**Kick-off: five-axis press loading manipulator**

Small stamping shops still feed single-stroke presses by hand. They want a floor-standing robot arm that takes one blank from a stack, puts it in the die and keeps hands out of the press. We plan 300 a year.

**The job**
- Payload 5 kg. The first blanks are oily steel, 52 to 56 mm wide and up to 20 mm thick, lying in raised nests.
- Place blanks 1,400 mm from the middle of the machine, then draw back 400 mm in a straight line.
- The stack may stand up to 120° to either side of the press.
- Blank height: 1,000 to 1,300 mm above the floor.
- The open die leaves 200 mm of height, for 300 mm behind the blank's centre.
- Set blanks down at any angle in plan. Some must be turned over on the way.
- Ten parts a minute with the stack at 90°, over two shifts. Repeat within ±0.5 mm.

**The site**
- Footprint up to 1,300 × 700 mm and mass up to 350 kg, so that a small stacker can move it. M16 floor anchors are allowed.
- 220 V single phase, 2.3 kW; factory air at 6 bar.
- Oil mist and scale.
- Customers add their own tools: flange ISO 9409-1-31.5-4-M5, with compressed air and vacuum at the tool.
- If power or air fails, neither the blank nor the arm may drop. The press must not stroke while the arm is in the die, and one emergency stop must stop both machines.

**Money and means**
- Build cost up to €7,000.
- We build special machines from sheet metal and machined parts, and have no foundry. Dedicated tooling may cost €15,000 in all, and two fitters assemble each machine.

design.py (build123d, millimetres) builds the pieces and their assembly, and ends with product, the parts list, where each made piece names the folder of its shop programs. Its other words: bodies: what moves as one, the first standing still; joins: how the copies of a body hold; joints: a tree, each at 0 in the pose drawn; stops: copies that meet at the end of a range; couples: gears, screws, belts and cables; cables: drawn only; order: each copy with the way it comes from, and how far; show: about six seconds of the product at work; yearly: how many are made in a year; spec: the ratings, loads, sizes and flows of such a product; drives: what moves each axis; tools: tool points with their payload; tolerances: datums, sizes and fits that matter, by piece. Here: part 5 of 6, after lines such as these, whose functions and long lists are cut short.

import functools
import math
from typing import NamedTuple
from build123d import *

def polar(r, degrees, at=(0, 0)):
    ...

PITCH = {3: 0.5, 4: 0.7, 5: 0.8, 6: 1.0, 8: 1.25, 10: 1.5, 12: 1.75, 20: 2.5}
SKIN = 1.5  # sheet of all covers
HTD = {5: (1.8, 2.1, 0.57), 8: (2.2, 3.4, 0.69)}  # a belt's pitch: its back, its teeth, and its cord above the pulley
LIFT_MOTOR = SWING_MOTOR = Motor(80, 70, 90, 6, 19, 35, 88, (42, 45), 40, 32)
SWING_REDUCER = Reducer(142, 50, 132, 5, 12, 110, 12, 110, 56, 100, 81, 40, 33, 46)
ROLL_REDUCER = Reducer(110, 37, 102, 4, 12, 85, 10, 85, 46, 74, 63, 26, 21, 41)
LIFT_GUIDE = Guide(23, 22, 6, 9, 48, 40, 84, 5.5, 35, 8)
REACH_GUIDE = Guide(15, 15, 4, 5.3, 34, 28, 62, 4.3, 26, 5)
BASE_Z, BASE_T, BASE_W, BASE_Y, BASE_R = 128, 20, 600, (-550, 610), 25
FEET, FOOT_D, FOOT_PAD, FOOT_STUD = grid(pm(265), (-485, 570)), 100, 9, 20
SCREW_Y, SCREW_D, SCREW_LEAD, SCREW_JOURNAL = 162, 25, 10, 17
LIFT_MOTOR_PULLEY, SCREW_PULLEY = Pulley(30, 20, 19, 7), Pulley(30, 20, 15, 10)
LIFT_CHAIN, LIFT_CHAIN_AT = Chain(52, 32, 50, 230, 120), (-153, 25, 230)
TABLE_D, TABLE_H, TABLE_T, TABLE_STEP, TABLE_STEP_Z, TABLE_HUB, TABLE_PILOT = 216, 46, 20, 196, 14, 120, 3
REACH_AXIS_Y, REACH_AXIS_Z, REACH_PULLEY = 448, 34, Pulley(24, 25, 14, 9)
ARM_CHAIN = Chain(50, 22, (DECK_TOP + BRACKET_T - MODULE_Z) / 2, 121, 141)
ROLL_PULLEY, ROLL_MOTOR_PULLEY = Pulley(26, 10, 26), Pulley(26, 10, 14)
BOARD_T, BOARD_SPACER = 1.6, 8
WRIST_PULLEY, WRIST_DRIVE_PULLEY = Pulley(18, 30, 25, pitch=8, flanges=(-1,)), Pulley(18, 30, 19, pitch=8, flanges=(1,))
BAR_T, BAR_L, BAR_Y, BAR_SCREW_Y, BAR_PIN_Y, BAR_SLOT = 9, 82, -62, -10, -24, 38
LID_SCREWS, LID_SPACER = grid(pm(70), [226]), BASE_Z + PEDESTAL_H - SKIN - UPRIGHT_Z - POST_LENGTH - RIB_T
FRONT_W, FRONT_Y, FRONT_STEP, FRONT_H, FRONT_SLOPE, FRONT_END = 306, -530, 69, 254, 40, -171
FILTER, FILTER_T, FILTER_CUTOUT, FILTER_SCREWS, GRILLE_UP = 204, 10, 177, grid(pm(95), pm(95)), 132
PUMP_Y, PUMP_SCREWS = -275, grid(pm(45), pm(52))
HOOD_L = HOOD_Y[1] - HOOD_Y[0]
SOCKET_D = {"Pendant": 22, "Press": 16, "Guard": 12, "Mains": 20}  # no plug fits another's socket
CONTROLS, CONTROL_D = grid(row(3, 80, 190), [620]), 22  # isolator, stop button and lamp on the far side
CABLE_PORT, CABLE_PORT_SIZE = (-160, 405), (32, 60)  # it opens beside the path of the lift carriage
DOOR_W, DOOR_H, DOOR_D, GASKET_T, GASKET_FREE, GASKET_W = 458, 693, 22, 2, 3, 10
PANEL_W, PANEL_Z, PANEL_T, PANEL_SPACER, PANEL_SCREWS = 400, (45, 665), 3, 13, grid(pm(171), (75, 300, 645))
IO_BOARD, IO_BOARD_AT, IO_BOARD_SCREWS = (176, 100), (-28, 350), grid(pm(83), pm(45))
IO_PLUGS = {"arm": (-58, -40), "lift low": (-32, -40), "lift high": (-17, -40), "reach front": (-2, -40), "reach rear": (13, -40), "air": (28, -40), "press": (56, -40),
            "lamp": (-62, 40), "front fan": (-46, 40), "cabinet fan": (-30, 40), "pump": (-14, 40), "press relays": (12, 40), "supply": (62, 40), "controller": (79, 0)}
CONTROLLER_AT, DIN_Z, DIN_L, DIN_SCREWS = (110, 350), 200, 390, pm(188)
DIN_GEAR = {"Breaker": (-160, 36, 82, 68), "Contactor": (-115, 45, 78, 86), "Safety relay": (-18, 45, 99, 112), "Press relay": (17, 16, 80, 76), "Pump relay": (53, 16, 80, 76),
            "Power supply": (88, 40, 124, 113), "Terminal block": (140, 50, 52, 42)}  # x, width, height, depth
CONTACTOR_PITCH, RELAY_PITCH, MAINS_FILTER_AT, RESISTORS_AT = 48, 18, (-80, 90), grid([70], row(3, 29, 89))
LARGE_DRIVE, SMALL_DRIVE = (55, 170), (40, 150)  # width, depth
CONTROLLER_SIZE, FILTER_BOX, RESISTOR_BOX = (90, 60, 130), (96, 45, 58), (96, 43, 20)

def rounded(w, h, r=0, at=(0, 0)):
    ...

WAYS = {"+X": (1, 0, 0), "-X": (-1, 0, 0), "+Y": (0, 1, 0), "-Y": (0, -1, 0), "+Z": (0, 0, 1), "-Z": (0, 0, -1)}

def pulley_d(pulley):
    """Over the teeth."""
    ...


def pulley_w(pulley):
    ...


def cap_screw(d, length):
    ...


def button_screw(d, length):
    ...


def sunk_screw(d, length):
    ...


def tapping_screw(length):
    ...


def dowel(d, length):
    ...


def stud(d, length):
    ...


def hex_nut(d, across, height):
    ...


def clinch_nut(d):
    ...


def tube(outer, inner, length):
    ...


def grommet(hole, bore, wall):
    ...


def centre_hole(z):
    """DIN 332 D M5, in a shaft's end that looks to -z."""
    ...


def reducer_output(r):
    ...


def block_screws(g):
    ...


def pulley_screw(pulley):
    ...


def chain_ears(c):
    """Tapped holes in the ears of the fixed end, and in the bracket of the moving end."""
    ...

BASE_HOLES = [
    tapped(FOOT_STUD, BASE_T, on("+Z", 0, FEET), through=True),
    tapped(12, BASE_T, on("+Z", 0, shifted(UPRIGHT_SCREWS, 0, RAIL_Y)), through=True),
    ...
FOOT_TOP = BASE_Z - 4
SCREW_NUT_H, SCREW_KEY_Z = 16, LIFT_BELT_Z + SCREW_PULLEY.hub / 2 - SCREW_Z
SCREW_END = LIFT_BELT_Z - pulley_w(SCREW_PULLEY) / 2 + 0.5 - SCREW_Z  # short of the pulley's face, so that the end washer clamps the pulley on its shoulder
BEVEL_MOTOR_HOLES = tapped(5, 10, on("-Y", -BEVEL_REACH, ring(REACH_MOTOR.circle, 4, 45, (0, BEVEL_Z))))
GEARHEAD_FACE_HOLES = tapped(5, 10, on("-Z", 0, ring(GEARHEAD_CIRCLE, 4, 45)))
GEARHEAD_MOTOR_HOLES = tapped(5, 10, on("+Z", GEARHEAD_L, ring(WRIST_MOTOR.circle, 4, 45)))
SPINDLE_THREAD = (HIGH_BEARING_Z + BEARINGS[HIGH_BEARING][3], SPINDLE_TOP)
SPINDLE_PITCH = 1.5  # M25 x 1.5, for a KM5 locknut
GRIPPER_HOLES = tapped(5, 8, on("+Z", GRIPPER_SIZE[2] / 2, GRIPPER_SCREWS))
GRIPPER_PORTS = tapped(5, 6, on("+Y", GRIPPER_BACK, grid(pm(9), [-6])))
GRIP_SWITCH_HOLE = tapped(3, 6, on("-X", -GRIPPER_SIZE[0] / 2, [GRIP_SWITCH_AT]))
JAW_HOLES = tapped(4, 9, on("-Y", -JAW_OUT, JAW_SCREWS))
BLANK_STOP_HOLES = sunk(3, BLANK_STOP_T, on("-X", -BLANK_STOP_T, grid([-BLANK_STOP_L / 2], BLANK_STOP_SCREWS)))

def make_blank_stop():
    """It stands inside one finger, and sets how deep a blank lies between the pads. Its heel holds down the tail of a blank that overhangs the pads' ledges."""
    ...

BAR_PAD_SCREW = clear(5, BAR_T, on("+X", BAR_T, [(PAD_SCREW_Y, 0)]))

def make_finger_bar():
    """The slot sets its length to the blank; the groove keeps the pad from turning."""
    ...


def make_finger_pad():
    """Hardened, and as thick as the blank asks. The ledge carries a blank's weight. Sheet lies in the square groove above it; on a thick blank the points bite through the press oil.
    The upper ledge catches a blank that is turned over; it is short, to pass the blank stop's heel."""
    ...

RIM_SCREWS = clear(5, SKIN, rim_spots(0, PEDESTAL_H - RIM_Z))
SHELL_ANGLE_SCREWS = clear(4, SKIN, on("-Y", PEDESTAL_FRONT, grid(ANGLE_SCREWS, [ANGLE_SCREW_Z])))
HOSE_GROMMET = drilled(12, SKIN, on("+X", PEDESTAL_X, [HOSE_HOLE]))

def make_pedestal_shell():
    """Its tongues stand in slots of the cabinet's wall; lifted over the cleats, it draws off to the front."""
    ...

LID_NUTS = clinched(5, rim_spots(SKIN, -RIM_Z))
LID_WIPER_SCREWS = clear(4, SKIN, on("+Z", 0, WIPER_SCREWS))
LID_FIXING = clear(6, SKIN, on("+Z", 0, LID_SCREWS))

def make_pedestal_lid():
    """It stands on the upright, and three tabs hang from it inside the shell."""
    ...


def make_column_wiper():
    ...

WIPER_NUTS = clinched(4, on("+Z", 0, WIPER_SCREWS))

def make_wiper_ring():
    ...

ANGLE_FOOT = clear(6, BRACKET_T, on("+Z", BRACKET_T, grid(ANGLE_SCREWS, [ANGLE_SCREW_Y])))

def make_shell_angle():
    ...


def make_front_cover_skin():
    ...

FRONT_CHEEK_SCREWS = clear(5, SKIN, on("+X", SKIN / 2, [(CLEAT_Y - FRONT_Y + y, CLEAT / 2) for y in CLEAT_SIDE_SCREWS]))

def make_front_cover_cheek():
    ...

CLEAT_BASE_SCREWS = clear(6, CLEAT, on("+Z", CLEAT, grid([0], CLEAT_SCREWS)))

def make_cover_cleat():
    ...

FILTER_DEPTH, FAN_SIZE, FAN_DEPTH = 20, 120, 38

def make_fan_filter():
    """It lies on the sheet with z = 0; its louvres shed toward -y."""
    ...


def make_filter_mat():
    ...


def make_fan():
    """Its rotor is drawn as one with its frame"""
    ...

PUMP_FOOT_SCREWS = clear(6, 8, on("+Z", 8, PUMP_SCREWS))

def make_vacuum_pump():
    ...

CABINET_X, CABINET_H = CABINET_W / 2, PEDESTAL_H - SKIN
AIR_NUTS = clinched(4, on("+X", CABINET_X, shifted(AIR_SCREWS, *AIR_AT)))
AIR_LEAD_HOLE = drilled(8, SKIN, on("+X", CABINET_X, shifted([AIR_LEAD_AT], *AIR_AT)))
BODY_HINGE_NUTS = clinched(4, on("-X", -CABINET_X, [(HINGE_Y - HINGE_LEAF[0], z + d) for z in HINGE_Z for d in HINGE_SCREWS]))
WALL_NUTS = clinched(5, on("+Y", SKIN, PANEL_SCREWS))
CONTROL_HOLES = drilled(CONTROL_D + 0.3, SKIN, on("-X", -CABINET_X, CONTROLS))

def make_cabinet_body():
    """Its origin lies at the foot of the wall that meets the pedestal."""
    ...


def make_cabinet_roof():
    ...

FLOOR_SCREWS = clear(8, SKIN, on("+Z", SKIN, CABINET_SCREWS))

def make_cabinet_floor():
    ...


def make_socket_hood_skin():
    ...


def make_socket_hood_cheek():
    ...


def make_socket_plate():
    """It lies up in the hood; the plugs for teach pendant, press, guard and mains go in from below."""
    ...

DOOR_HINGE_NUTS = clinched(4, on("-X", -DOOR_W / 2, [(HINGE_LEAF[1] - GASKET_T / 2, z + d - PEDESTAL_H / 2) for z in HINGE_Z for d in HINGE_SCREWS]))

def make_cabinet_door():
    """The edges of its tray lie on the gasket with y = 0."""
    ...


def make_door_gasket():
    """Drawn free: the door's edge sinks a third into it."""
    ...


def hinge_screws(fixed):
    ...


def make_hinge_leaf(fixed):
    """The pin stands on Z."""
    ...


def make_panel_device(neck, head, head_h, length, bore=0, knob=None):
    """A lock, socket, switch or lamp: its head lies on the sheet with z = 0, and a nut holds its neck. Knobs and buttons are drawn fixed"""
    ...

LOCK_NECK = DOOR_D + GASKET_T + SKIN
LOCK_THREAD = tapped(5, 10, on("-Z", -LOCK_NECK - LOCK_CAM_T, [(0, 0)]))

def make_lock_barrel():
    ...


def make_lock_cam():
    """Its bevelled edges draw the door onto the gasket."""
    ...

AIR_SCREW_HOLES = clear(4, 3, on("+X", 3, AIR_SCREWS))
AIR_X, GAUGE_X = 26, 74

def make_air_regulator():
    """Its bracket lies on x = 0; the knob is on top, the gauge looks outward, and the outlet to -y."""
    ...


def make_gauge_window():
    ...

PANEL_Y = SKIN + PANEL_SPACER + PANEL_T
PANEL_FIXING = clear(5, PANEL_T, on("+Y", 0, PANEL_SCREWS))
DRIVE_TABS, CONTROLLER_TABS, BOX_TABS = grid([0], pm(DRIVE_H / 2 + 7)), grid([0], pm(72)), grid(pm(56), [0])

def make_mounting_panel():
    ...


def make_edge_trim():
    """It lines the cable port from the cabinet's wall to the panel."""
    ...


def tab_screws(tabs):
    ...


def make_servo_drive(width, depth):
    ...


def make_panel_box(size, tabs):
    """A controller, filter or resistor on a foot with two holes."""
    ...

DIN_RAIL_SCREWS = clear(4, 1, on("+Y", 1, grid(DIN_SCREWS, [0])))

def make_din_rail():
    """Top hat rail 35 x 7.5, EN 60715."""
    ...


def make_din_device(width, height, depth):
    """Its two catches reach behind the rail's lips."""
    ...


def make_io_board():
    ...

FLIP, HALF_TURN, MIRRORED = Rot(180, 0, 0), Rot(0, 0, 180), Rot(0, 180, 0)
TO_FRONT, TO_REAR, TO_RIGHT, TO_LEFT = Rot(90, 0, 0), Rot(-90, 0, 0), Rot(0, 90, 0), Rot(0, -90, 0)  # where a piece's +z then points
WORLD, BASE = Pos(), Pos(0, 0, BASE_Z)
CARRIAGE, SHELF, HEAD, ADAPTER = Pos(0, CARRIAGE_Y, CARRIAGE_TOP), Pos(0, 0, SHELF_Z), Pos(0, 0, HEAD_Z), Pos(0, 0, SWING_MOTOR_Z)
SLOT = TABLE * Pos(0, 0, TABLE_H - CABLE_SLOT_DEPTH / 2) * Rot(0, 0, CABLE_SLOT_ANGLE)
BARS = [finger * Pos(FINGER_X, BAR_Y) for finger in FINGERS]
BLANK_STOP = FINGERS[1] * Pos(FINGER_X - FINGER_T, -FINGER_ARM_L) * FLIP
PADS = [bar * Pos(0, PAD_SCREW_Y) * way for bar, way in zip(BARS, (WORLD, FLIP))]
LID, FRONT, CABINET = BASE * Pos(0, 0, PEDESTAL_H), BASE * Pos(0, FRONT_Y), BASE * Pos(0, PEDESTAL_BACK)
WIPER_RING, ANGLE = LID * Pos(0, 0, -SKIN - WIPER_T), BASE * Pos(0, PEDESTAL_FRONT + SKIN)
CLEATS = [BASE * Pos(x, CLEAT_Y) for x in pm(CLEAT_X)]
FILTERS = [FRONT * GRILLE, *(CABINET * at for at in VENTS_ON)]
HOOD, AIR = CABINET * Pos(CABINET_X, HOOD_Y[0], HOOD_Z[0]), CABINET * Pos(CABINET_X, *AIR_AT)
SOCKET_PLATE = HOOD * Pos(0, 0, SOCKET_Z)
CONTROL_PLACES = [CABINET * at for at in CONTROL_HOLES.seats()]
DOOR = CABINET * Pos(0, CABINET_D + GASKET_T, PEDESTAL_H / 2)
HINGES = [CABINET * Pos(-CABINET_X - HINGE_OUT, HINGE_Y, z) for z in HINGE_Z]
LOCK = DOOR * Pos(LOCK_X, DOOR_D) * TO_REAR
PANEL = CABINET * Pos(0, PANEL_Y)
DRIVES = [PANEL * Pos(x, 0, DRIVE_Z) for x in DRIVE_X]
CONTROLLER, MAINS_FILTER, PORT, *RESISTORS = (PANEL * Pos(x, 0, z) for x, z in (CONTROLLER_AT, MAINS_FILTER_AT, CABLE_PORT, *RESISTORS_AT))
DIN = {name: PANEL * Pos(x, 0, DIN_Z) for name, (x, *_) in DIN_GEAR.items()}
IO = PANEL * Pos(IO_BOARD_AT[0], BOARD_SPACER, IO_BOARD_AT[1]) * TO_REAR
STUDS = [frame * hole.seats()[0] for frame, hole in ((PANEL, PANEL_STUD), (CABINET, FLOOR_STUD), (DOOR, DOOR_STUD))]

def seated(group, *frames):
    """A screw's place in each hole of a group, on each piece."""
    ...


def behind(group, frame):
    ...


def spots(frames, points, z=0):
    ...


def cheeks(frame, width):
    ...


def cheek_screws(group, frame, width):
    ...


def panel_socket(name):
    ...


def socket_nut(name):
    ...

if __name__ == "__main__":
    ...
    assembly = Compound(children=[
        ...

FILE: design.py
        *[at * make_finger_bar() for at in BARS],  # Finger bar
        *[at * Pos(BAR_T, BAR_SCREW_Y) * TO_RIGHT * cap_screw(5, 20) for at in BARS],  # Finger bar screw
        *[at * Pos(-8, BAR_PIN_Y) * TO_RIGHT * dowel(5, 16) for at in BARS],  # Finger pin

        *[at * make_finger_pad() for at in PADS],  # Finger pad
        *[at * cap_screw(5, 12) for at in seated(BAR_PAD_SCREW, *BARS)],  # Finger pad screw
        BLANK_STOP * make_blank_stop(),  # Blank stop-1
        *[at * sunk_screw(3, 16) for at in seated(BLANK_STOP_HOLES, BLANK_STOP)],  # Blank stop screw

        BASE * make_pedestal_shell(),  # Pedestal shell-1
        seated(HOSE_GROMMET, BASE)[0] * grommet(HOSE_GROMMET.d, 8, SKIN),  # Hose grommet-1
        ANGLE * make_shell_angle(),  # Shell angle-1
        *[at * cap_screw(6, 12) for at in seated(ANGLE_FOOT, ANGLE)],  # Angle screw
        *[at * button_screw(4, 8) for at in seated(SHELL_ANGLE_SCREWS, BASE)],  # Shell screw
        LID * make_pedestal_lid(),  # Pedestal lid-1
        *[at * tube(12, 6.4, LID_SPACER) for at in behind(LID_FIXING, LID)],  # Lid spacer
        *[at * button_screw(6, 25) for at in seated(LID_FIXING, LID)],  # Lid screw
        *[at * clinch_nut(5) for at in behind(LID_NUTS, LID)],  # Lid nut
        *[at * button_screw(5, 8) for at in seated(RIM_SCREWS, BASE)],  # Rim screw
        LID * Pos(0, 0, -SKIN) * make_column_wiper(),  # Column wiper-1
        WIPER_RING * make_wiper_ring(),  # Wiper ring-1
        *[at * clinch_nut(4) for at in behind(WIPER_NUTS, WIPER_RING)],  # Wiper nut
        *[at * button_screw(4, 12) for at in seated(LID_WIPER_SCREWS, LID)],  # Wiper screw
        BASE * Pos(0, PUMP_Y) * make_vacuum_pump(),  # Vacuum pump-1
        *[at * cap_screw(6, 16) for at in seated(PUMP_FOOT_SCREWS, BASE * Pos(0, PUMP_Y))],  # Pump screw
        *[at * make_cover_cleat() for at in CLEATS],  # Cover cleat
        *[at * cap_screw(6, 25) for at in seated(CLEAT_BASE_SCREWS, *CLEATS)],  # Cleat screw
        FRONT * make_front_cover_skin(),  # Front cover skin-1
        *[at * make_front_cover_cheek() for at in cheeks(FRONT, FRONT_W)],  # Front cover cheek
        *[at * button_screw(5, 8) for at in cheek_screws(FRONT_CHEEK_SCREWS, FRONT, FRONT_W)],  # Front cover screw
        *[at * make_fan_filter() for at in FILTERS],  # Filter grille
        *[at * make_filter_mat() for at in FILTERS],  # Filter mat
        *[at * Pos(0, 0, -FILTER_DEPTH) * make_fan() for at in FILTERS[:2]],  # Fan
        *[at * FLIP * tapping_screw(9.5) for at in spots(FILTERS, FILTER_SCREWS, -SKIN)],  # Filter screw

        CABINET * make_cabinet_body(),  # Cabinet body-1
        CABINET * make_cabinet_floor(),  # Cabinet floor-1
        CABINET * Pos(0, 0, CABINET_H) * make_cabinet_roof(),  # Cabinet roof-1
        *[at * clinch_nut(4) for at in behind(AIR_NUTS, CABINET) + behind(BODY_HINGE_NUTS, CABINET)],  # Cabinet nut
        *[at * clinch_nut(5) for at in behind(WALL_NUTS, CABINET)],  # Wall nut
        *[at * cap_screw(8, 20) for at in seated(FLOOR_SCREWS, CABINET)],  # Cabinet screw
        HOOD * make_socket_hood_skin(),  # Socket hood skin-1
        *[HOOD * Pos(0, y) * make_socket_hood_cheek() for y in (SKIN / 2, HOOD_L - SKIN / 2)],  # Socket hood cheek
        SOCKET_PLATE * make_socket_plate(),  # Socket plate-1
        panel_socket("Pendant"),  # Pendant socket-1
        socket_nut("Pendant"),  # Pendant socket nut-1
        panel_socket("Press"),  # Press socket-1
        socket_nut("Press"),  # Press socket nut-1
        panel_socket("Guard"),  # Guard socket-1
        socket_nut("Guard"),  # Guard socket nut-1
        panel_socket("Mains"),  # Mains socket-1
        socket_nut("Mains"),  # Mains socket nut-1
        CONTROL_PLACES[0] * make_panel_device(CONTROL_D, 48, 12, 45, knob=rounded(40, 10, 3)),  # Isolator-1
        CONTROL_PLACES[1] * make_panel_device(CONTROL_D, 40, 28, 45),  # Emergency stop button-1
        CONTROL_PLACES[2] * make_panel_device(CONTROL_D, 29, 12, 45),  # Pilot lamp-1
        *[at * hex_nut(CONTROL_D, 27, 4) for at in behind(CONTROL_HOLES, CABINET)],  # Control nut
        AIR * make_air_regulator(),  # Air regulator-1
        AIR * Pos(GAUGE_X, 0) * TO_RIGHT * make_gauge_window(),  # Gauge window-1
        *[at * button_screw(4, 8) for at in seated(AIR_SCREW_HOLES, AIR)],  # Regulator screw
        seated(AIR_LEAD_HOLE, CABINET)[0] * grommet(AIR_LEAD_HOLE.d, 3, SKIN),  # Air switch grommet-1
        DOOR * Pos(0, -GASKET_T) * make_door_gasket(),  # Door gasket-1
        *[at * make_hinge_leaf(True) for at in HINGES],  # Hinge fixed leaf
        *[at * sunk_screw(4, 10) for at in seated(hinge_screws(True), *HINGES)],  # Hinge body screw
        DOOR * make_cabinet_door(),  # Cabinet door-1
        *[at * clinch_nut(4) for at in behind(DOOR_HINGE_NUTS, DOOR)],  # Door nut
        *[at * make_hinge_leaf(False) for at in HINGES],  # Hinge door leaf
        *[at * sunk_screw(4, 16) for at in seated(hinge_screws(False), *HINGES)],  # Hinge door screw
        LOCK * make_panel_device(CONTROL_D, 28, 4, LOCK_NECK - 0.1, bore=12),  # Lock housing-1
        LOCK * Pos(0, 0, -SKIN) * FLIP * hex_nut(CONTROL_D, 27, 4),  # Lock nut-1
        LOCK * make_lock_barrel(),  # Lock barrel-1
        LOCK * make_lock_cam(),  # Lock cam-1
        seated(LOCK_THREAD, LOCK)[0] * button_screw(5, 8),  # Cam screw-1

        PANEL * make_mounting_panel(),  # Mounting panel-1
        *[at * tube(12, 5.3, PANEL_SPACER) for at in behind(PANEL_FIXING, PANEL)],  # Panel spacer
        *[at * cap_screw(5, 20) for at in seated(PANEL_FIXING, PANEL)],  # Panel screw
        PORT * make_edge_trim(),  # Port grommet-1
        *[at * Pos(0, 0, -sheet) * stud(6, 16) for at, sheet in zip(STUDS, (PANEL_T, SKIN, SKIN))],  # Earth stud
        *[at * hex_nut(6, 10, 5.2) for at in STUDS],  # Earth nut
        *[at * make_servo_drive(*LARGE_DRIVE) for at in DRIVES[:2]],  # Large servo drive
        *[at * make_servo_drive(*SMALL_DRIVE) for at in DRIVES[2:]],  # Small servo drive
        CONTROLLER * make_panel_box(CONTROLLER_SIZE, CONTROLLER_TABS),  # Motion controller-1
        MAINS_FILTER * make_panel_box(FILTER_BOX, BOX_TABS),  # Mains filter-1
        *[at * make_panel_box(RESISTOR_BOX, BOX_TABS) for at in RESISTORS],  # Braking resistor
        *[at * button_screw(4, 8) for at in seated(tab_screws(DRIVE_TABS), *DRIVES) + seated(tab_screws(CONTROLLER_TABS), CONTROLLER) + seated(tab_screws(BOX_TABS), MAINS_FILTER, *RESISTORS)],  # Device screw
        PANEL * Pos(0, 0, DIN_Z) * make_din_rail(),  # DIN rail-1
        *[at * button_screw(4, 8) for at in seated(DIN_RAIL_SCREWS, PANEL * Pos(0, 0, DIN_Z))],  # DIN rail screw
        DIN["Breaker"] * make_din_device(*DIN_GEAR["Breaker"][1:]),  # Breaker-1
        *[DIN["Contactor"] * Pos(x, 0) * make_din_device(*DIN_GEAR["Contactor"][1:]) for x in (0, CONTACTOR_PITCH)],  # Contactor
        DIN["Safety relay"] * make_din_device(*DIN_GEAR["Safety relay"][1:]),  # Safety relay-1
        *[DIN["Press relay"] * Pos(x, 0) * make_din_device(*DIN_GEAR["Press relay"][1:]) for x in (0, RELAY_PITCH)],  # Press relay
        DIN["Pump relay"] * make_din_device(*DIN_GEAR["Pump relay"][1:]),  # Pump relay-1
        DIN["Power supply"] * make_din_device(*DIN_GEAR["Power supply"][1:]),  # Power supply-1
        DIN["Terminal block"] * make_din_device(*DIN_GEAR["Terminal block"][1:]),  # Terminal block-1
        IO * make_io_board(),  # IO board-1
        *[at * tube(6, 3.2, BOARD_SPACER) for at in spots([IO], IO_BOARD_SCREWS, -BOARD_SPACER)],  # IO board spacer
        *[at * cap_screw(3, 12) for at in spots([IO], IO_BOARD_SCREWS, BOARD_T)],  # IO board screw
    ])


# ================================================================ parts list
STEEL, SHEET, SHAFT_STEEL, ALLOY_STEEL = "mild steel S235", "steel DC01", "steel C45", "alloy steel 42CrMo4"
ALUMINIUM, EXTRUSION = "aluminium 6061-T6", "aluminium 6063-T6"
YELLOW, GREY, PALE, PRIMER, BLACK = "#f0a818 paint", "#c4c4c8 paint", "#d2d4d8 paint", "dark grey paint", "black paint"
ANODISED, DYED, BLACKENED, ZINC = "aluminium", "black anodised", "blackened steel", "zinc steel"
RUBBER, BLACK_PLASTIC, ORANGE = "black rubber", "black plastic", "#e07818 plastic"
LIFT_SERVO = "AC servo motor 750 W, 2.4 N m, 3000 rpm, absolute encoder, 24 V brake 3.2 N m"
SWING_SERVO = "AC servo motor 750 W, 2.4 N m, 3000 rpm, absolute encoder, 24 V brake 3.2 N m, shaft seal"
REACH_SERVO = "AC servo motor 400 W, 1.27 N m, 3000 rpm, absolute encoder, 24 V brake 1.5 N m"
ROLL_SERVO = WRIST_SERVO = "AC servo motor 200 W, 0.64 N m, 3000 rpm, absolute encoder, 24 V brake 1.27 N m"
SWING_GEAR = "strain wave reducer, size 32, 80:1, hollow shaft, crossed roller output"
ROLL_GEAR = "strain wave reducer, size 25, 80:1, hollow shaft, crossed roller output"
BEVEL_GEAR, WRIST_GEAR = "right-angle bevel gearbox, frame 60, 3:1", "strain wave gearbox, size 17, 50:1, high torque, crossed roller output with shaft 19 and journal 15"
BALL_SCREW, THRUST_BEARING = "ball screw 25 x 10 with flanged nut, machined ends", "angular contact bearing 7203, 17 x 40 x 12"
WRIST_BEARING = "ball bearing 6806-2RS, 30 x 42 x 7"
AIR_GRIPPER = "parallel gripper: pneumatic cylinder with rack and pinion, bore 32, stroke 16, 6 bar, normally closed with 100 N a jaw"
FOOT, FAN_FILTER = "levelling foot 100, M20, with rubber pad", "filter fan 204 x 204, 24 V 7 W, with mat"
PROXIMITY, SPACER = "inductive proximity switch 18 x 18, 24 V, PNP", "brass spacer 3.2 x 6 x 8"
REGULATOR, HINGE, CAM_LOCK = "air regulator G1/4 with gauge and pressure switch", "cabinet hinge 56 long, die-cast", "quarter-turn cam lock M22"


def made(material, finish, threads=None):
    return {"material": material, "finish": finish, **({"threads": threads} if threads else {})}


def standard(name, finish=None):
    return {"bought": name, **({"finish": finish} if finish else {})}


def bought(name, grams, finish="steel", material="steel", threads=None):
    return {"bought": name, "grams": grams, "finish": finish, "material": material, **({"threads": threads} if threads else {})}


def male(d, pitch, start, end):
    return {"male": True, "d": d, "pitch": pitch, "from": [0, 0, start], "to": [0, 0, end]}


def female(d, pitch, start, end):
    return {**male(d, pitch, start, end), "male": False}


def clip(name):
    return {**bought(name, 1, BLACKENED, "spring steel"), "flexible": True}


def pulley(p, material="aluminium"):
    density, finish = {"aluminium": (2.7e-3, ANODISED), "steel": (7.8e-3, BLACKENED)}[material]
    grams = round(density * math.pi / 4 * ((pulley_d(p) - HTD[p.pitch][1]) ** 2 - p.bore ** 2) * (pulley_w(p) + 0.6 * p.hub))
    name = f"timing pulley HTD {p.pitch}M, {p.teeth} teeth, {p.belt} wide, bore {p.bore}" + ", one flange" * (len(p.flanges) == 1)
    return bought(name, grams, finish, material, pulley_screw(p).threads())


def belt(size, grams):
    return bought("toothed belt " + size, grams, RUBBER, "rubber")


def chain(c, grams, end=0):
    return bought(f"energy chain {c.height} x {c.width}, radius {c.radius:.0f}, with end brackets", grams, BLACK_PLASTIC, "PA6-GF30", chain_ears(c)[end].threads())


def control(name, grams, finish):
    return bought(name, grams, finish, "PA6", [male(CONTROL_D, 1, 0, -12)])


def connector(name, poles):
    return bought(f"circular panel connector M{SOCKET_D[name]}, keyed, {poles}", 30, BLACK_PLASTIC, "PA6", [male(SOCKET_D[name], 1, 0, -12)])


def panel_nut(d):
    return bought(f"panel nut M{d} x 1", 5, threads=[female(d, 1, 0, 4)])


def switchgear(name, grams, colour):
    return bought(name + ", for 35 mm rail", grams, colour + " plastic", "PA6 V0")


# name: (what it is, its copies on each body). Set screws, locknuts, tension bolts and the machine screws of the moving links go in with medium thread lock.
PARTS = {
    # Base
    "Base plate": (made(STEEL, GREY, BASE_HOLES[0].threads()), {"frame": 1}),
    "Levelling foot": (bought(FOOT, 650, BLACK, threads=[male(FOOT_STUD, PITCH[FOOT_STUD], 45, FOOT_TOP)]), {"frame": 4}),
    "Foot pad": (bought(FOOT, 85, "#8a3a26 rubber", "rubber NBR"), {"frame": 4}),
    "Foot lock nut": (standard("ISO4035 M20"), {"frame": 4}),
    # Upright
    "Upright foot": (made(STEEL, PRIMER), {"frame": 1}),
    "Upright post": (made(STEEL, PRIMER), {"frame": 2}),
    "Upright web": (made(STEEL, PRIMER), {"frame": 1}),
    "Upright rib": (made(STEEL, PRIMER), {"frame": 2}),
    "Upright head": (made(STEEL, PRIMER), {"frame": 1}),
    "Upright dowel": (standard("ISO2338 8x32"), {"frame": 2}),
    "Upright screw": (standard("ISO4762 M12x35"), {"frame": 6}),
    "Lift rail": (bought("profile rail, size 25, 640 long", 2050), {"frame": 2}),
    "Lift rail screw": (standard("ISO4762 M6x25"), {"frame": 22}),
    "Lift buffer": (bought("polyurethane buffer 32 x 50, 90 Shore A, M8 stud", 62, RUBBER, "rubber", [male(8, PITCH[8], 0, -10)]), {"frame": 2, "carriage": 2}),
    "Lift limit switch": (bought(PROXIMITY, 25, ORANGE, "PBT"), {"frame": 2}),
    "Lift switch spacer": (bought("brass spacer 3.2 x 6 x 15", 2, "brass", "brass"), {"frame": 4}),
    "Lift switch screw": (standard("ISO4762 M3x35"), {"frame": 4}),
    # Lift drive
    "Fixed bearing block": (made(STEEL, BLACKENED), {"frame": 1}),
    "Bearing cap": (made(STEEL, BLACKENED), {"frame": 1}),
    "Bearing cap screw": (standard("ISO4762 M4x16"), {"frame": 4}),
    "Floating bearing block": (made(STEEL, BLACKENED), {"frame": 1}),
    "Bearing block screw": (standard("ISO4762 M8x65"), {"frame": 8}),
    "Thrust bearing outer ring": (bought(THRUST_BEARING, 44), {"frame": 2}),
    "Thrust bearing inner ring": (bought(THRUST_BEARING, 22), {"lift screw": 2}),
    "Floating bearing outer ring": (standard("BEARING 6203"), {"frame": 1}),
    "Floating bearing inner ring": (standard("BEARING 6203"), {"lift screw": 1}),
    "Screw circlip": (clip("circlip DIN 471 17 x 1"), {"lift screw": 1}),
    "Ball screw": (bought(BALL_SCREW, 2050, threads=[male(SCREW_JOURNAL, 1, 0, -22), *centre_hole(SCREW_END).threads()]), {"lift screw": 1}),
    "Screw locknut": (bought("precision locknut M17 x 1", 38, BLACKENED, threads=[female(SCREW_JOURNAL, 1, 0, SCREW_NUT_H)]), {"lift screw": 1}),
    "Screw key": (bought("parallel key DIN 6885 A 5 x 5 x 20", 4), {"lift screw": 1}),
    "Screw pulley": (pulley(SCREW_PULLEY), {"lift screw": 1}),
    "Screw pulley set screw": (standard("ISO4026 M4x4"), {"lift screw": 1}),
    "Lift belt": (belt("HTD 650-5M, 20 wide", 50), {"frame": 1}),
    "Motor riser": (made(STEEL, BLACKENED), {"frame": 2}),
    "Lift motor plate": (made(STEEL, BLACKENED), {"frame": 1}),
    "Riser washer": (standard("ISO7089 M8"), {"frame": 4}),
    "Riser screw": (standard("ISO4762 M8x80"), {"frame": 4}),
    "Lift motor": (bought(LIFT_SERVO, 1750, BLACK), {"frame": 1}),
    "Lift brake": (bought(LIFT_SERVO, 750, BLACK), {"frame": 1}),
    "Lift encoder": (bought(LIFT_SERVO, 150, BLACK_PLASTIC, "PBT"), {"frame": 1}),
    "Lift motor rotor": (bought(LIFT_SERVO, 750, threads=centre_hole(-LIFT_MOTOR.shaft_length).threads()), {"lift rotor": 1}),
    "Lift motor screw": (standard("ISO4762 M6x16"), {"frame": 4}),
    "Lift motor pulley": (pulley(LIFT_MOTOR_PULLEY), {"lift rotor": 1}),
    "Lift pulley set screw": (standard("ISO4026 M4x4"), {"lift rotor": 1}),
    "Pulley end washer": (bought("shaft end washer 5.5 x 28 x 3", 14, BLACKENED), {"lift screw": 1, "lift rotor": 1}),
    "Pulley end screw, thread lock": (standard("ISO4762 M5x14"), {"lift screw": 1, "lift rotor": 1}),
    "Chain post": (made(SHEET, ZINC), {"frame": 1}),
    "Chain post screw": (standard("ISO4762 M6x12"), {"frame": 2}),
    "Lift cable chain": (chain(LIFT_CHAIN, 420), {"frame": 1}),
    "Lift chain foot screw": (standard("ISO4762 M4x8"), {"frame": 2}),
    # Carriage and column
    "Lift rail block": (bought("profile rail block, size 25", 510, threads=block_screws(LIFT_GUIDE).threads()), {"carriage": 4}),
    "Carriage plate": (made(STEEL, PRIMER), {"carriage": 1}),
    "Carriage shelf": (made(STEEL, PRIMER), {"carriage": 1}),
    "Carriage gusset": (made(STEEL, PRIMER), {"carriage": 2}),
    "Carriage screw": (standard("ISO4762 M6x20"), {"carriage": 16}),
    "Nut block": (made(STEEL, BLACKENED), {"carriage": 1}),
    "Nut block screw": (standard("ISO4762 M8x35"), {"carriage": 4}),
    "Ball nut": (bought(BALL_SCREW, 620), {"carriage": 1}),
    "Ball nut screw": (standard("ISO4762 M6x25"), {"carriage": 6}),
    "Lift flag": (made(SHEET, ZINC), {"carriage": 1}),
    "Flag screw": (standard("ISO4762 M4x10"), {"carriage": 2}),
    "Chain hanger": (made(SHEET, ZINC), {"carriage": 1}),
    "Hanger screw, thread lock": (standard("ISO4762 M5x12"), {"carriage": 2}),
    "Lift chain end": (chain(LIFT_CHAIN, 15, end=1), {"carriage": 1}),
    "Lift chain head screw": (standard("ISO4762 M4x8"), {"carriage": 2}),
    "Column flange": (made(STEEL, PALE), {"carriage": 1}),
    "Column tube": (made(STEEL, PALE), {"carriage": 1}),
    "Column head": (made(STEEL, PALE), {"carriage": 1}),
    "Column screw": (standard("ISO4762 M8x30"), {"carriage": 8}),
    # Swing drive
    "Swing O-ring": (standard("ORING 110x2"), {"carriage": 1}),
    "Swing circular spline": (bought(SWING_GEAR, 1700), {"carriage": 1}),
    "Swing roller bearing outer ring": (bought(SWING_GEAR, 750), {"carriage": 1}),
    "Swing roller bearing inner ring": (bought(SWING_GEAR, 850, threads=reducer_output(SWING_REDUCER).threads()), {"turret": 1}),
    "Swing flexspline": (bought(SWING_GEAR, 150), {"turret": 1}),
    "Swing wave generator": (bought(SWING_GEAR, 650), {"swing input": 1}),
    "Swing reducer screw": (standard("ISO4762 M5x60"), {"carriage": 12}),
    "Swing wheel": (made(ALLOY_STEEL, "steel"), {"swing input": 1}),
    "Swing wheel set screw": (standard("ISO4026 M4x4"), {"swing input": 1}),
    "Swing adapter": (made(ALUMINIUM, ANODISED), {"carriage": 1}),
    "Sleeve seal": (bought("shaft seal 32 x 42 x 6, NBR", 6, RUBBER, "rubber NBR"), {"carriage": 1}),
    "Grease nipple": (bought("grease nipple DIN 71412 A, M6", 3, ZINC, threads=[male(6, 1, 0, -6)]), {"carriage": 1}),
    "Grease relief plug": (bought("grease relief plug M6", 3, ZINC, threads=[male(6, 1, 0, -6)]), {"carriage": 1}),
    "Adapter screw": (standard("ISO4762 M6x50"), {"carriage": 7}),
    "Swing motor": (bought(SWING_SERVO, 1750, BLACK), {"carriage": 1}),
    "Swing brake": (bought(SWING_SERVO, 750, BLACK), {"carriage": 1}),
    "Swing encoder": (bought(SWING_SERVO, 150, BLACK_PLASTIC, "PBT"), {"carriage": 1}),
    "Swing motor rotor": (bought(SWING_SERVO, 750), {"swing rotor": 1}),
    "Swing motor screw": (standard("ISO4762 M6x16"), {"carriage": 4}),
    "Swing pinion": (made(ALLOY_STEEL, "steel"), {"swing rotor": 1}),
    "Swing pinion set screw": (standard("ISO4026 M4x4"), {"swing rotor": 1}),
    "Stop block": (made(ALLOY_STEEL, BLACKENED), {"carriage": 1, "turret": 1}),
    "Stop dowel": (bought("hardened dowel pin ISO 8734 8 x 28", 11), {"carriage": 2, "turret": 2}),
    "Stop block screw": (standard("ISO4762 M8x20"), {"carriage": 2, "turret": 2}),
    "Stop buffer": (bought("crash element 24 x 36 x 29, pre-crushed aluminium honeycomb, 13 MPa, 75 % stroke", 7, ANODISED, "aluminium"), {"carriage": 2}),
    "Swing limit switch": (bought("inductive proximity switch 6.5 x 30, flush, range 3 mm, 24 V, PNP, normally closed", 8), {"carriage": 1}),
    "Swing lip seal": (bought("lip seal 196 x 211 x 8, NBR", 30, RUBBER, "rubber NBR"), {"carriage": 1}),
    "Turntable": (made(ALUMINIUM, ANODISED), {"turret": 1}),
    "Turntable screw": (standard("ISO4762 M5x25"), {"turret": 8}),
    "Swing cable sleeve": (made(SHAFT_STEEL, "steel"), {"turret": 1}),
    "Cable clamp": (bought("self-adhesive cable clamp strip 56 x 17 x 12, split, EPDM", 8, RUBBER, "rubber EPDM"), {"turret": 1}),
    # Reach module
    "Module body": (made(EXTRUSION, ANODISED), {"turret": 1}),
    "Module dowel": (standard("ISO2338 6x16"), {"turret": 1}),
    "Module diamond pin": (bought("diamond locating pin 6 x 16", 3), {"turret": 1}),
    "Module screw": (standard("ISO4762 M6x16"), {"turret": 8}),
    "Reach rail": (bought("profile rail, size 15, 640 long", 920), {"turret": 2}),
    "Reach rail screw": (standard("ISO4762 M4x16"), {"turret": 22}),
    "Reach limit switch": (bought("flat inductive proximity switch 24 V, PNP", 8, BLACK_PLASTIC, "PBT"), {"turret": 2}),
    "Reach switch screw": (standard("ISO4762 M3x8"), {"turret": 2}),
    "Front end plate": (made(ALUMINIUM, ANODISED), {"turret": 1}),
    "Rear end plate": (made(ALUMINIUM, ANODISED), {"turret": 1}),
    "End plate screw": (standard("ISO4762 M4x16"), {"turret": 8}),
    "Reach buffer": (bought("polyurethane buffer 22 x 42, 92 Shore A, M6 stud", 24, RUBBER, "rubber", [male(6, 1, 0, -8)]), {"turret": 4}),
    "Module nose": (made("ABS", "#8c8e92 plastic"), {"turret": 1}),
    "Nose screw": (standard("TAPPING 4.2x19"), {"turret": 2}),
    "Module lid": (made(EXTRUSION, ANODISED), {"turret": 1}),
    "Module lid screw": (standard("ISO7380 M4x12"), {"turret": 4}),
    "Dust strip": (bought("self-adhesive sealing strip 7 x 7, EPDM", 30, RUBBER, "rubber EPDM"), {"turret": 2}),
    "Tension block": (made(ALUMINIUM, ANODISED), {"turret": 1}),
    "Tension screw": (standard("ISO4762 M5x20"), {"turret": 4}),
    "Idler shaft": (made(SHAFT_STEEL, BLACKENED), {"turret": 1}),
    "Idler set screw": (standard("ISO4026 M3x6"), {"turret": 2}),
    "Idler bearing inner ring": (standard("BEARING 6902"), {"turret": 2}),
    "Idler bearing outer ring": (standard("BEARING 6902"), {"reach idler": 2}),
    "Idler pulley": (bought("idler pulley HTD 5M, 24 teeth, 25 wide, flanged, bore 28", 32, ANODISED, "aluminium"), {"reach idler": 1}),
    "Idler circlip": (clip("circlip DIN 471 15 x 1"), {"turret": 2}),
    "Drive housing": (made(ALUMINIUM, ANODISED), {"turret": 1}),
    "Drive housing screw": (standard("ISO4762 M5x20"), {"turret": 4}),
    "Reach gearbox": (bought(BEVEL_GEAR, 900, ANODISED, "aluminium", BEVEL_MOTOR_HOLES.threads()), {"turret": 1}),
    "Reach gearbox output": (bought(BEVEL_GEAR, 300), {"reach pulley": 1}),
    "Reach gearbox input": (bought(BEVEL_GEAR, 130), {"reach rotor": 1}),
    "Reach gearbox screw": (standard("ISO4762 M5x16"), {"turret": 4}),
    "Reach motor": (bought(REACH_SERVO, 850, BLACK), {"turret": 1}),
    "Reach brake": (bought(REACH_SERVO, 450, BLACK), {"turret": 1}),
    "Reach encoder": (bought(REACH_SERVO, 100, BLACK_PLASTIC, "PBT"), {"turret": 1}),
    "Reach motor rotor": (bought(REACH_SERVO, 350), {"reach rotor": 1}),
    "Reach motor screw": (standard("ISO4762 M5x16"), {"turret": 4}),
    "Reach pulley": (pulley(REACH_PULLEY), {"reach pulley": 1}),
    "Reach pulley set screw": (standard("ISO4026 M4x4"), {"reach pulley": 1}),
    "Reach belt": (belt("HTD 5M, 25 wide, polyurethane with steel cord, 1565 long", 180), {"turret": 1}),
    "Chain tray": (made(SHEET, BLACK), {"turret": 1}),
    "Tray screw, thread lock": (standard("ISO7380 M4x8"), {"turret": 2}),
    "Reach cable chain": (chain(ARM_CHAIN, 260), {"turret": 1}),
    "Reach chain foot screw": (standard("ISO7380 M4x8"), {"turret": 2}),
    # Saddle and roll drive
    "Reach rail block": (bought("profile rail block, size 15", 180, threads=block_screws(REACH_GUIDE).threads()), {"saddle": 4}),
    "Saddle": (made(ALUMINIUM, DYED), {"saddle": 1}),
    "Saddle screw": (standard("ISO4762 M4x12"), {"saddle": 16}),
    "Belt clamp": (made(ALUMINIUM, ANODISED), {"saddle": 1}),
    "Belt clamp screw": (standard("ISO10642 M4x16"), {"saddle": 4}),
    "Saddle plate": (made(ALUMINIUM, DYED), {"saddle": 1}),
    "Saddle plate screw": (standard("ISO4762 M5x25"), {"saddle": 4}),
    "Chain plate": (made(SHEET, BLACK), {"saddle": 1}),
    "Chain plate screw, thread lock": (standard("ISO4762 M4x12"), {"saddle": 2}),
    "Reach chain end": (chain(ARM_CHAIN, 12, end=1), {"saddle": 1}),
    "Reach chain head screw": (standard("ISO7380 M4x8"), {"saddle": 2}),
    "Roll buffer": (bought("steel stop pin 12 x 14 with a polyurethane coat, M5 stud", 14, RUBBER, threads=[male(5, 0.8, 0, -8)]), {"saddle": 1}),
    "Roll housing": (made(ALUMINIUM, ANODISED), {"saddle": 1}),
    "Roll housing screw": (standard("ISO4762 M5x40"), {"saddle": 6}),
    "Roll housing dowel": (standard("ISO2338 6x40"), {"saddle": 2}),
    "Roll circular spline": (bought(ROLL_GEAR, 820), {"saddle": 1}),
    "Roll roller bearing outer ring": (bought(ROLL_GEAR, 430), {"saddle": 1}),
    "Roll roller bearing inner ring": (bought(ROLL_GEAR, 520, threads=reducer_output(ROLL_REDUCER).threads()), {"arm": 1}),
    "Roll flexspline": (bought(ROLL_GEAR, 80), {"arm": 1}),
    "Roll wave generator": (bought(ROLL_GEAR, 310), {"roll input": 1}),
    "Roll reducer screw": (standard("ISO4762 M4x45"), {"saddle": 12}),
    "Roll pulley": (pulley(ROLL_PULLEY), {"roll input": 1}),
    "Roll pulley set screw": (standard("ISO4026 M4x4"), {"roll input": 1}),
    "Roll belt": (belt("HTD 300-5M, 10 wide", 12), {"saddle": 1}),
    "Roll motor plate": (made(ALUMINIUM, ANODISED), {"saddle": 1}),
    "Roll plate washer": (standard("ISO7089 M4"), {"saddle": 4}),
    "Roll plate screw": (standard("ISO4762 M4x16"), {"saddle": 4}),
    "Roll motor": (bought(ROLL_SERVO, 530, BLACK), {"saddle": 1}),
    "Roll brake": (bought(ROLL_SERVO, 450, BLACK), {"saddle": 1}),
    "Roll encoder": (bought(ROLL_SERVO, 100, BLACK_PLASTIC, "PBT"), {"saddle": 1}),
    "Roll motor rotor": (bought(ROLL_SERVO, 250), {"roll rotor": 1}),
    "Roll motor screw": (standard("ISO4762 M5x14"), {"saddle": 4}),
    "Roll motor pulley": (pulley(ROLL_MOTOR_PULLEY), {"roll rotor": 1}),
    "Roll motor set screw": (standard("ISO4026 M4x4"), {"roll rotor": 1}),
    "Roll belt guard": (made(SHEET, ZINC), {"saddle": 1}),
    "Guard grommet": (bought("grommet 24 x 19 x 1.5", 2, RUBBER, "rubber EPDM"), {"saddle": 1}),
    "Guard screw": (standard("ISO7380 M4x8"), {"saddle": 2}),
    "Valve block": (bought("two solenoid valves on a manifold, 5/2 with pilot check valves and 3/2 with vacuum switch, 24 V 2.5 W", 450, ANODISED, "aluminium"), {"saddle": 1}),
    "Valve screw": (standard("ISO4762 M4x16"), {"saddle": 2}),
    "Arm board": (made("FR4", "green"), {"saddle": 1}),
    "Arm board spacer": (bought(SPACER, 1, "brass", "brass"), {"saddle": 4}),
    "Arm board screw": (standard("ISO4762 M3x16"), {"saddle": 4}),
    "Rear cover skin": (made(SHEET, YELLOW), {"saddle": 1}),
    "Rear cover left cheek": (made(SHEET, YELLOW), {"saddle": 1}),
    "Notch trim": (bought("clip-on edge trim for 1.5 sheet, EPDM, 160 long", 4, RUBBER, "rubber EPDM"), {"saddle": 1}),
    "Rear cover right cheek": (made(SHEET, YELLOW), {"saddle": 1}),
    "Top hood": (made(SHEET, YELLOW), {"saddle": 1}),
    "Exhaust hood": (made(SHEET, YELLOW), {"saddle": 1}),
    "Rear cover screw": (standard("ISO7380 M4x8"), {"saddle": 4}),
    # Arm and wrist drive
    "Root flange": (made(ALUMINIUM, ANODISED), {"arm": 1}),
    "Root screw": (standard("ISO4762 M4x16"), {"arm": 8}),
    "Roll stop pin": (bought("hardened dowel pin ISO 8734 6 x 18", 4), {"arm": 1}),
    "Roll cable sleeve": (made(ALUMINIUM, ANODISED), {"arm": 1}),
    "Arm tube": (made(EXTRUSION, ANODISED), {"arm": 1}),
    "Arm screw": (standard("ISO10642 M5x12"), {"arm": 8}),
    "Arm grommet": (bought("grommet 18 x 14 x 5", 2, RUBBER, "rubber EPDM"), {"arm": 4}),
    "Arm duct": (made("PA12", BLACK_PLASTIC), {"arm": 1}),
    "Duct screw": (standard("TAPPING 4.2x16"), {"arm": 2}),
    "Jack bar": (made(STEEL, ZINC), {"arm": 1}),
    "Jack bar screw": (standard("ISO4762 M5x16"), {"arm": 2}),
    "Jack screw": (standard("ISO4026 M4x20"), {"arm": 2}),
    "Wrist mount": (made(STEEL, BLACKENED), {"arm": 1}),
    "Mount washer": (standard("ISO7089 M5"), {"arm": 4}),
    "Mount screw": (standard("ISO4762 M5x14"), {"arm": 4}),
    "Wrist gearbox": (bought(WRIST_GEAR, 480, ANODISED, threads=GEARHEAD_FACE_HOLES.threads() + GEARHEAD_MOTOR_HOLES.threads()), {"arm": 1}),
    "Wrist gearbox output": (bought(WRIST_GEAR, 300), {"wrist pulley": 1}),
    "Wrist gearbox input": (bought(WRIST_GEAR, 90), {"wrist rotor": 1}),
    "Wrist gearbox screw": (standard("ISO10642 M5x16"), {"arm": 4}),
    "Wrist motor": (bought(WRIST_SERVO, 530, BLACK), {"arm": 1}),
    "Wrist brake": (bought(WRIST_SERVO, 450, BLACK), {"arm": 1}),
    "Wrist encoder": (bought(WRIST_SERVO, 100, BLACK_PLASTIC, "PBT"), {"arm": 1}),
    "Wrist motor rotor": (bought(WRIST_SERVO, 250), {"wrist rotor": 1}),
    "Wrist motor screw": (standard("ISO4762 M5x16"), {"arm": 4}),
    "Wrist drive pulley": (pulley(WRIST_DRIVE_PULLEY, "steel"), {"wrist pulley": 1}),
    "Wrist pulley set screw": (standard("ISO4026 M4x4"), {"wrist pulley": 1}),
    "Outboard bearing inner ring": (standard("BEARING 6902"), {"wrist pulley": 1}),
    "Outboard bearing outer ring": (standard("BEARING 6902"), {"arm": 1}),
    "Outboard bracket": (made(ALUMINIUM, ANODISED), {"arm": 1}),
    "Outboard bracket screw": (standard("ISO4762 M6x20"), {"arm": 2}),
    "Wrist belt": (belt("HTD 960-8M, 30 wide, polyurethane with steel cord", 190), {"arm": 1}),
    "Cover lug": (made(SHEET, ZINC), {"arm": 2}),
    "Lug screw": (standard("ISO4762 M4x8"), {"arm": 4}),
    "Wrist cover skin": (made(SHEET, YELLOW), {"arm": 1}),
    "Wrist cover cheek": (made(SHEET, YELLOW), {"arm": 2}),
    "Wrist cover screw": (standard("ISO7380 M4x8"), {"arm": 2}),
    "Wrist bearing block": (made(ALUMINIUM, ANODISED), {"arm": 1}),
    "Wrist block screw": (standard("ISO4762 M4x12"), {"arm": 4}),
    "Wrist cap": (made(ALUMINIUM, ANODISED), {"arm": 1}),
    "Wrist cap screw": (standard("ISO7380 M4x10"), {"arm": 4}),
    "Lower wrist bearing outer ring": (bought(WRIST_BEARING, 16), {"arm": 1}),
    "Upper wrist bearing outer ring": (standard("BEARING 6805"), {"arm": 1}),
    "Hose guide": (made("PA12", BLACK_PLASTIC), {"arm": 1}),
    "Hose guide screw": (standard("ISO4762 M3x6"), {"arm": 2}),
    "Tip block": (made(ALUMINIUM, DYED), {"arm": 1}),
    "Tip screw": (standard("ISO7380 M4x10", BLACKENED), {"arm": 4}),
    "Wrist home switch": (bought(PROXIMITY, 25, ORANGE, "PBT"), {"arm": 1}),
    "Home switch screw": (standard("ISO4762 M3x20"), {"arm": 2}),
    # Wrist spindle and tool
    "Wrist spindle": (made(SHAFT_STEEL, BLACKENED, [male(WRIST_PULLEY.bore, SPINDLE_PITCH, *SPINDLE_THREAD)]), {"tool": 1}),
    "Lower wrist bearing inner ring": (bought(WRIST_BEARING, 10), {"tool": 1}),
    "Upper wrist bearing inner ring": (standard("BEARING 6805"), {"tool": 1}),
    "Spindle key": (bought("parallel key DIN 6885 A 5 x 5 x 28", 5), {"tool": 1}),
    "Wrist pulley": (pulley(WRIST_PULLEY, "steel"), {"tool": 1}),
    "Spindle set screw": (standard("ISO4026 M4x4"), {"tool": 1}),
    "Spindle spacer": (made(SHAFT_STEEL, BLACKENED), {"tool": 1}),
    "Spindle locknut": (bought("locknut KM5, M25 x 1.5", 28, threads=[female(WRIST_PULLEY.bore, SPINDLE_PITCH, 0, 7)]), {"tool": 1}),
    "Tool plate": (made(ALUMINIUM, ANODISED), {"tool": 1}),
    "Tool pin": (standard("ISO2338 5x12"), {"tool": 1}),

    "Tool screw": (standard("ISO4762 M5x16"), {"tool": 4}),
    "Home dog": (bought("steel stop pin 10 x 15, M5 stud", 10, BLACKENED, threads=[male(5, 0.8, 0, -8)]), {"tool": 1}),
    "Gripper body": (bought(AIR_GRIPPER, 420, ANODISED, "aluminium", GRIPPER_HOLES.threads() + GRIPPER_PORTS.threads() + GRIP_SWITCH_HOLE.threads()), {"tool": 1}),
    "Gripper screw": (standard("ISO10642 M5x16"), {"tool": 4}),
    "Air fitting": (bought("rotary push-in fitting, 4 mm tube, M5, vacuum to 10 bar", 10, "nickel", "brass", [male(5, 0.8, 0, -4)]), {"tool": 3}),
    "Vacuum plug": (standard("ISO4026 M5x5"), {"tool": 1}),
    "Grip switch": (bought("magnetic piston switch 24 V, PNP, with a window for jaws shut on a blank", 8, BLACK_PLASTIC, "PBT"), {"tool": 1}),
    "Grip switch screw": (standard("ISO4762 M3x8"), {"tool": 1}),
    "Gripper pinion": (bought(AIR_GRIPPER, 4), {"jaw pinion": 1}),
    "Right gripper jaw": (bought(AIR_GRIPPER, 60, BLACKENED, threads=JAW_HOLES.threads()), {"right jaw": 1}),
    "Left gripper jaw": (bought(AIR_GRIPPER, 60, BLACKENED, threads=JAW_HOLES.threads()), {"left jaw": 1}),
    "Finger arm": (made(ALUMINIUM, ANODISED), {"right jaw": 1, "left jaw": 1}),
    "Finger screw": (standard("ISO4762 M4x20"), {"right jaw": 2, "left jaw": 2}),
    "Finger bar": (made(ALUMINIUM, ANODISED), {"right jaw": 1, "left jaw": 1}),
    "Finger bar screw": (standard("ISO4762 M5x20", BLACKENED), {"right jaw": 1, "left jaw": 1}),
    "Finger pin": (standard("ISO2338 5x16"), {"right jaw": 1, "left jaw": 1}),
    "Finger pad": (made(ALLOY_STEEL, ZINC), {"right jaw": 1, "left jaw": 1}),
    "Finger pad screw": (standard("ISO4762 M5x12"), {"right jaw": 1, "left jaw": 1}),
    "Blank stop": (made(STEEL, BLACKENED), {"left jaw": 1}),
    "Blank stop screw": (standard("ISO10642 M3x16", BLACKENED), {"left jaw": 2}),
    # Pedestal and front cover
    "Pedestal shell": (made(SHEET, YELLOW), {"frame": 1}),
    "Hose grommet": (bought("grommet 12 x 8 x 1.5", 1, RUBBER, "rubber EPDM"), {"frame": 1}),
    "Shell angle": (made(SHEET, ZINC), {"frame": 1}),
    "Angle screw": (standard("ISO4762 M6x12"), {"frame": 2}),
    "Shell screw": (standard("ISO7380 M4x8"), {"frame": 2}),
    "Pedestal lid": (made(SHEET, YELLOW), {"frame": 1}),
    "Lid spacer": (bought("steel spacer 6.4 x 12 x 13.5", 9, ZINC), {"frame": 2}),
    "Lid screw": (standard("ISO7380 M6x25"), {"frame": 2}),
    "Lid nut": (standard("CLINCH M5"), {"frame": 8}),
    "Rim screw": (standard("ISO7380 M5x8", BLACKENED), {"frame": 8}),
    "Column wiper": (made("felt", "dark grey felt"), {"frame": 1}),
    "Wiper ring": (made(SHEET, ZINC), {"frame": 1}),
    "Wiper nut": (standard("CLINCH M4"), {"frame": 6}),
    "Wiper screw": (standard("ISO7380 M4x12"), {"frame": 6}),
    "Vacuum pump": (bought("oil-free vacuum pump 220 V 180 W, 60 l/min, with inlet filter, relief valve, check valve and thermal cut-out", 4800, ANODISED, "aluminium"), {"frame": 1}),
    "Pump screw": (standard("ISO4762 M6x16"), {"frame": 4}),
    "Cover cleat": (made(STEEL, ZINC), {"frame": 2}),
    "Cleat screw": (standard("ISO4762 M6x25"), {"frame": 4}),
    "Front cover skin": (made(SHEET, YELLOW), {"frame": 1}),
    "Front cover cheek": (made(SHEET, YELLOW), {"frame": 2}),
    "Front cover screw": (standard("ISO7380 M5x8", BLACKENED), {"frame": 6}),
    "Filter grille": (bought(FAN_FILTER, 330, "#d4d4d2 plastic", "ABS"), {"frame": 3}),
    "Filter mat": (bought(FAN_FILTER, 15, "dark grey felt", "felt"), {"frame": 3}),
    "Fan": (bought(FAN_FILTER, 280, BLACK_PLASTIC, "PBT"), {"frame": 2}),
    "Filter screw": (standard("TAPPING 4.2x9.5"), {"frame": 12}),
    # Cabinet
    "Cabinet body": (made(SHEET, YELLOW), {"frame": 1}),
    "Cabinet floor": (made(SHEET, YELLOW), {"frame": 1}),
    "Cabinet roof": (made(SHEET, YELLOW), {"frame": 1}),
    "Cabinet nut": (standard("CLINCH M4"), {"frame": 6}),
    "Wall nut": (standard("CLINCH M5"), {"frame": 6}),
    "Cabinet screw": (standard("ISO4762 M8x20"), {"frame": 4}),
    "Socket hood skin": (made(SHEET, YELLOW), {"frame": 1}),
    "Socket hood cheek": (made(SHEET, YELLOW), {"frame": 2}),
    "Socket plate": (made(SHEET, YELLOW), {"frame": 1}),
    "Pendant socket": (connector("Pendant", "19 poles, 24 V"), {"frame": 1}),
    "Pendant socket nut": (panel_nut(SOCKET_D["Pendant"]), {"frame": 1}),
    "Press socket": (connector("Press", "14 poles, 24 V"), {"frame": 1}),
    "Press socket nut": (panel_nut(SOCKET_D["Press"]), {"frame": 1}),
    "Guard socket": (connector("Guard", "8 poles, 24 V"), {"frame": 1}),
    "Guard socket nut": (panel_nut(SOCKET_D["Guard"]), {"frame": 1}),
    "Mains socket": (connector("Mains", "inlet with 2 pins and earth, 250 V 16 A"), {"frame": 1}),
    "Mains socket nut": (panel_nut(SOCKET_D["Mains"]), {"frame": 1}),
    "Isolator": (control("isolator switch, 2 poles, 250 V 20 A", 110, "red plastic"), {"frame": 1}),
    "Emergency stop button": (control("emergency stop button, two break contacts", 70, "red plastic"), {"frame": 1}),
    "Pilot lamp": (control("pilot lamp 24 V 20 mA", 20, "green plastic"), {"frame": 1}),
    "Control nut": (panel_nut(CONTROL_D), {"frame": 3}),
    "Air regulator": (bought(REGULATOR, 330, BLACK_PLASTIC, "aluminium"), {"frame": 1}),
    "Gauge window": (bought(REGULATOR, 10, "white plastic", "PC"), {"frame": 1}),
    "Regulator screw": (standard("ISO7380 M4x8"), {"frame": 2}),
    "Air switch grommet": (bought("grommet 8 x 3 x 1.5", 1, RUBBER, "rubber EPDM"), {"frame": 1}),
    "Door gasket": (bought("self-adhesive foam gasket 10 x 3, EPDM", 20, RUBBER, "foam"), {"frame": 1}),
    "Hinge fixed leaf": (bought(HINGE, 45, BLACK, "zinc"), {"frame": 2}),
    "Hinge body screw": (standard("ISO10642 M4x10"), {"frame": 4}),
    "Cabinet door": (made(SHEET, YELLOW), {"door": 1}),
    "Door nut": (standard("CLINCH M4"), {"door": 4}),
    "Hinge door leaf": (bought(HINGE, 60, BLACK, "zinc"), {"door": 2}),
    "Hinge door screw": (standard("ISO10642 M4x16"), {"door": 4}),
    "Lock housing": (bought(CAM_LOCK, 45, "chrome", "zinc", [male(CONTROL_D, 1, 0, -12)]), {"door": 1}),
    "Lock nut": (panel_nut(CONTROL_D), {"door": 1}),
    "Lock barrel": (bought(CAM_LOCK, 25, "chrome", "zinc", LOCK_THREAD.threads()), {"lock": 1}),
    "Lock cam": (bought("cam 35 mm for a quarter-turn lock", 15, ZINC), {"lock": 1}),
    "Cam screw": (standard("ISO7380 M5x8"), {"lock": 1}),
    # Electrics
    "Mounting panel": (made("galvanised steel DX51D", ZINC), {"frame": 1}),
    "Panel spacer": (bought("steel spacer 5.3 x 12 x 13", 9, ZINC), {"frame": 6}),
    "Panel screw": (standard("ISO4762 M5x20"), {"frame": 6}),
    "Port grommet": (bought("oval cable grommet 32 x 60", 12, RUBBER, "rubber EPDM"), {"frame": 1}),
    "Earth stud": (standard("STUD M6x16"), {"frame": 2, "door": 1}),
    "Earth nut": (standard("ISO4032 M6"), {"frame": 2, "door": 1}),
    "Large servo drive": (bought("servo drive 220 V 750 W, 5.5 A, 17 A peak, EtherCAT, with dynamic braking and brake output", 1300, "dark grey plastic", "PC-ABS V0"), {"frame": 2}),
    "Small servo drive": (bought("servo drive 220 V 400 W, 2.8 A, 10 A peak, EtherCAT, with dynamic braking and brake output", 850, "dark grey plastic", "PC-ABS V0"), {"frame": 3}),
    "Motion controller": (bought("motion controller, 6 axes, EtherCAT, 24 V 10 W", 700, BLACK, "aluminium"), {"frame": 1}),
    "Mains filter": (bought("mains filter 250 V 16 A", 450, ZINC), {"frame": 1}),
    "Braking resistor": (bought("braking resistor 50 ohm 100 W", 250, ANODISED, "aluminium"), {"frame": 3}),
    "Device screw": (standard("ISO7380 M4x8"), {"frame": 20}),
    "DIN rail": (bought("top hat rail 35 x 7.5, 390 long", 130, ZINC), {"frame": 1}),
    "DIN rail screw": (standard("ISO7380 M4x8"), {"frame": 2}),
    "Breaker": (switchgear("circuit breaker, 2 poles, C16", 220, "white"), {"frame": 1}),
    "Contactor": (switchgear("contactor 18 A, 24 V coil, with auxiliary contacts", 480, "dark grey"), {"frame": 2}),
    "Safety relay": (switchgear("safety relay, two channels, 24 V, inputs for stop, guard and enabling switch, monitored reset, instant and 0.5 s delayed contacts", 320, "yellow"), {"frame": 1}),
    "Press relay": (switchgear("relay with force-guided contacts, 24 V coil, 6 A", 70, "red"), {"frame": 2}),
    "Pump relay": (switchgear("relay, 24 V coil, 250 V 8 A", 60, "grey"), {"frame": 1}),
    "Power supply": (switchgear("power supply 220 V to 24 V 5 A", 600, "grey"), {"frame": 1}),
    "Terminal block": (switchgear("terminal block, 10 ways, 24 A", 90, "grey"), {"frame": 1}),
    "IO board": (made("FR4", "green"), {"frame": 1}),
    "IO board spacer": (bought(SPACER, 1, "brass", "brass"), {"frame": 4}),
    "IO board screw": (standard("ISO4762 M3x12"), {"frame": 4}),
}
COPIES = {name: [body for body, count in where.items() for _ in range(count)] for name, (_, where) in PARTS.items()}


def every(*names):
    """All copies of the pieces named; a name with a number stands for that copy."""
    return [copy for name in names for copy in ([f"{name}-{k + 1}" for k in range(len(COPIES[name]))] if name in COPIES else [name])]


def joined(how, host, *names):
    return [[copy, every(host)[0], how] for copy in every(*names)]


def paired(how, names, hosts):
    return [[copy, host, how] for copy, host in zip(every(*names), every(*hosts))]


def point(frame, x=0, y=0, z=0):
    return [round(c, 3) for c in (frame * Pos(x, y, z)).position]


def heading(frame, way):
    return [round(c, 5) for c in ((frame * Pos(WAYS.get(way, way))).position - frame.position).normalized()]


def joint(name, kind, on_body, moves, frame, way="+Z", span=None, **more):
    return {"name": name, "type": kind, "on": on_body, "moves": moves, "at": point(frame), "axis": heading(frame, way), **({"range": list(span)} if span else {}), **more}


def spins(body, on_body, frame, way="+Z"):
    return joint(body, "hinge", on_body, body, frame, way)


def couple(follows, driver, follower, leader, **how):
    return {"follows": follows, "drive": driver, "between": every(follower)[:1] + every(leader)[:1], **how}


def drive(axis, rated, peak, speed):
    motor = axis.capitalize() + " motor"
    return {"joint": axis, "by": every(motor, motor + " rotor"), "rated": rated, "peak": peak, "speed": speed, "brake": True}


# ================================================================ cables
POWER, SIGNAL, CONTROL, SENSOR, WIRE = (6.5, RUBBER), (5.5, "dark grey rubber"), (6, "grey rubber"), (3, RUBBER), (5, "grey rubber")
MAINS, EARTH, HOSE, TUBE = (7, RUBBER), (3.5, "#9ab820 rubber"), (8, "#d8d0bc rubber"), (4, RUBBER)
LOOP = Pos(LIFT_CHAIN_AT)


def lead(body, frame, *stations):
    return [[body, point(frame, *place), heading(frame, way)] for *place, way in stations]


def cable(kind, *stretches):
    return {"d": kind[0], "finish": kind[1], "through": [station for stretch in stretches for station in stretch]}


def backwards(stretch):
    return [[body, place, [-c for c in way]] for body, place, way in stretch[::-1]]


def face(frame, x, y, z):
    return (frame * Pos(x, y, z)).position


def jumper(a, b, out=30):
    """A loop in the cabinet between two terminals that look to the door."""
    middle, level = (a + b) / 2, max(a.Y, b.Y)
    rise = [[(end.X, level, end.Z, way)] if level - end.Y > 20 else [] for end, way in ((a, "+Y"), (b, "-Y"))]
    return lead("frame", WORLD, (*a, "+Y"), *rise[0], (middle.X, level + out, middle.Z, (b.X - a.X, 0, b.Z - a.Z)), *rise[1], (*b, "-Y"))


def terminal(name, x=0, z=1):
    _, _, height, depth = DIN_GEAR[name]
    return face(DIN[name], x, 0.7 * depth, z * (height / 2 + 22) / 2)


def drive_plug(k, x, z):
    return face(DRIVES[k], x, (LARGE_DRIVE if k < 2 else SMALL_DRIVE)[1] + 10, z)


def io_plug(name):
    return face(IO, *IO_PLUGS[name], 10)


def through_port(start, u, v):
    return jumper(start, face(PORT, u, LARGE_DRIVE[1], 3 * v)) + lead("frame", PORT, (u, 10, 3 * v, "-Y"), (u, -PANEL_Y - 6, 3 * v, "-Y"))


def lift_chain(u, v):
    """Past the carriage in line with the port, over the chain's fixed end, round its loop, through the gusset and up the shelf's hole."""
    r, aside, top = LIFT_CHAIN.radius, CABLE_PORT[0] - LIFT_CHAIN_AT[0], BASE_Z + CABLE_PORT[1] - LIFT_CHAIN_AT[2]
    return (lead("frame", LOOP, (u + aside, r + 50, top + v, "-Y"), (u, r - v, top - 50, "-Z"), (u, r - v, 0, "-Z"), (u, 0, v - r, "-Y"))
            + lead("carriage", LOOP, (u, v - r, 0, "+Z"), (u, v - r, LIFT_CHAIN.moving_run, "+Z"), (43, v - r, 158 - u, "+X"), (105, v - r, 158 - u, "+X"))
            + lead("carriage", SHELF, (u - 5, v + LIFT_CHAIN_AT[1] - r, -19, "+Z")))


def swing_sleeve(lane, u, v):
    """Up the column and the sleeve, and out of the turntable's slot."""
    x, y = polar(10, 40 * lane) if lane is not None else (0, 0)
    return (lead("turret", SLOT, (x, y, -290, "+Z"), (x, y, -150, "+Z"), (x, y, -26, "+Z"), (28, u, v, "+X"), (TABLE_D / 2 + 2, u, v, "+X")))
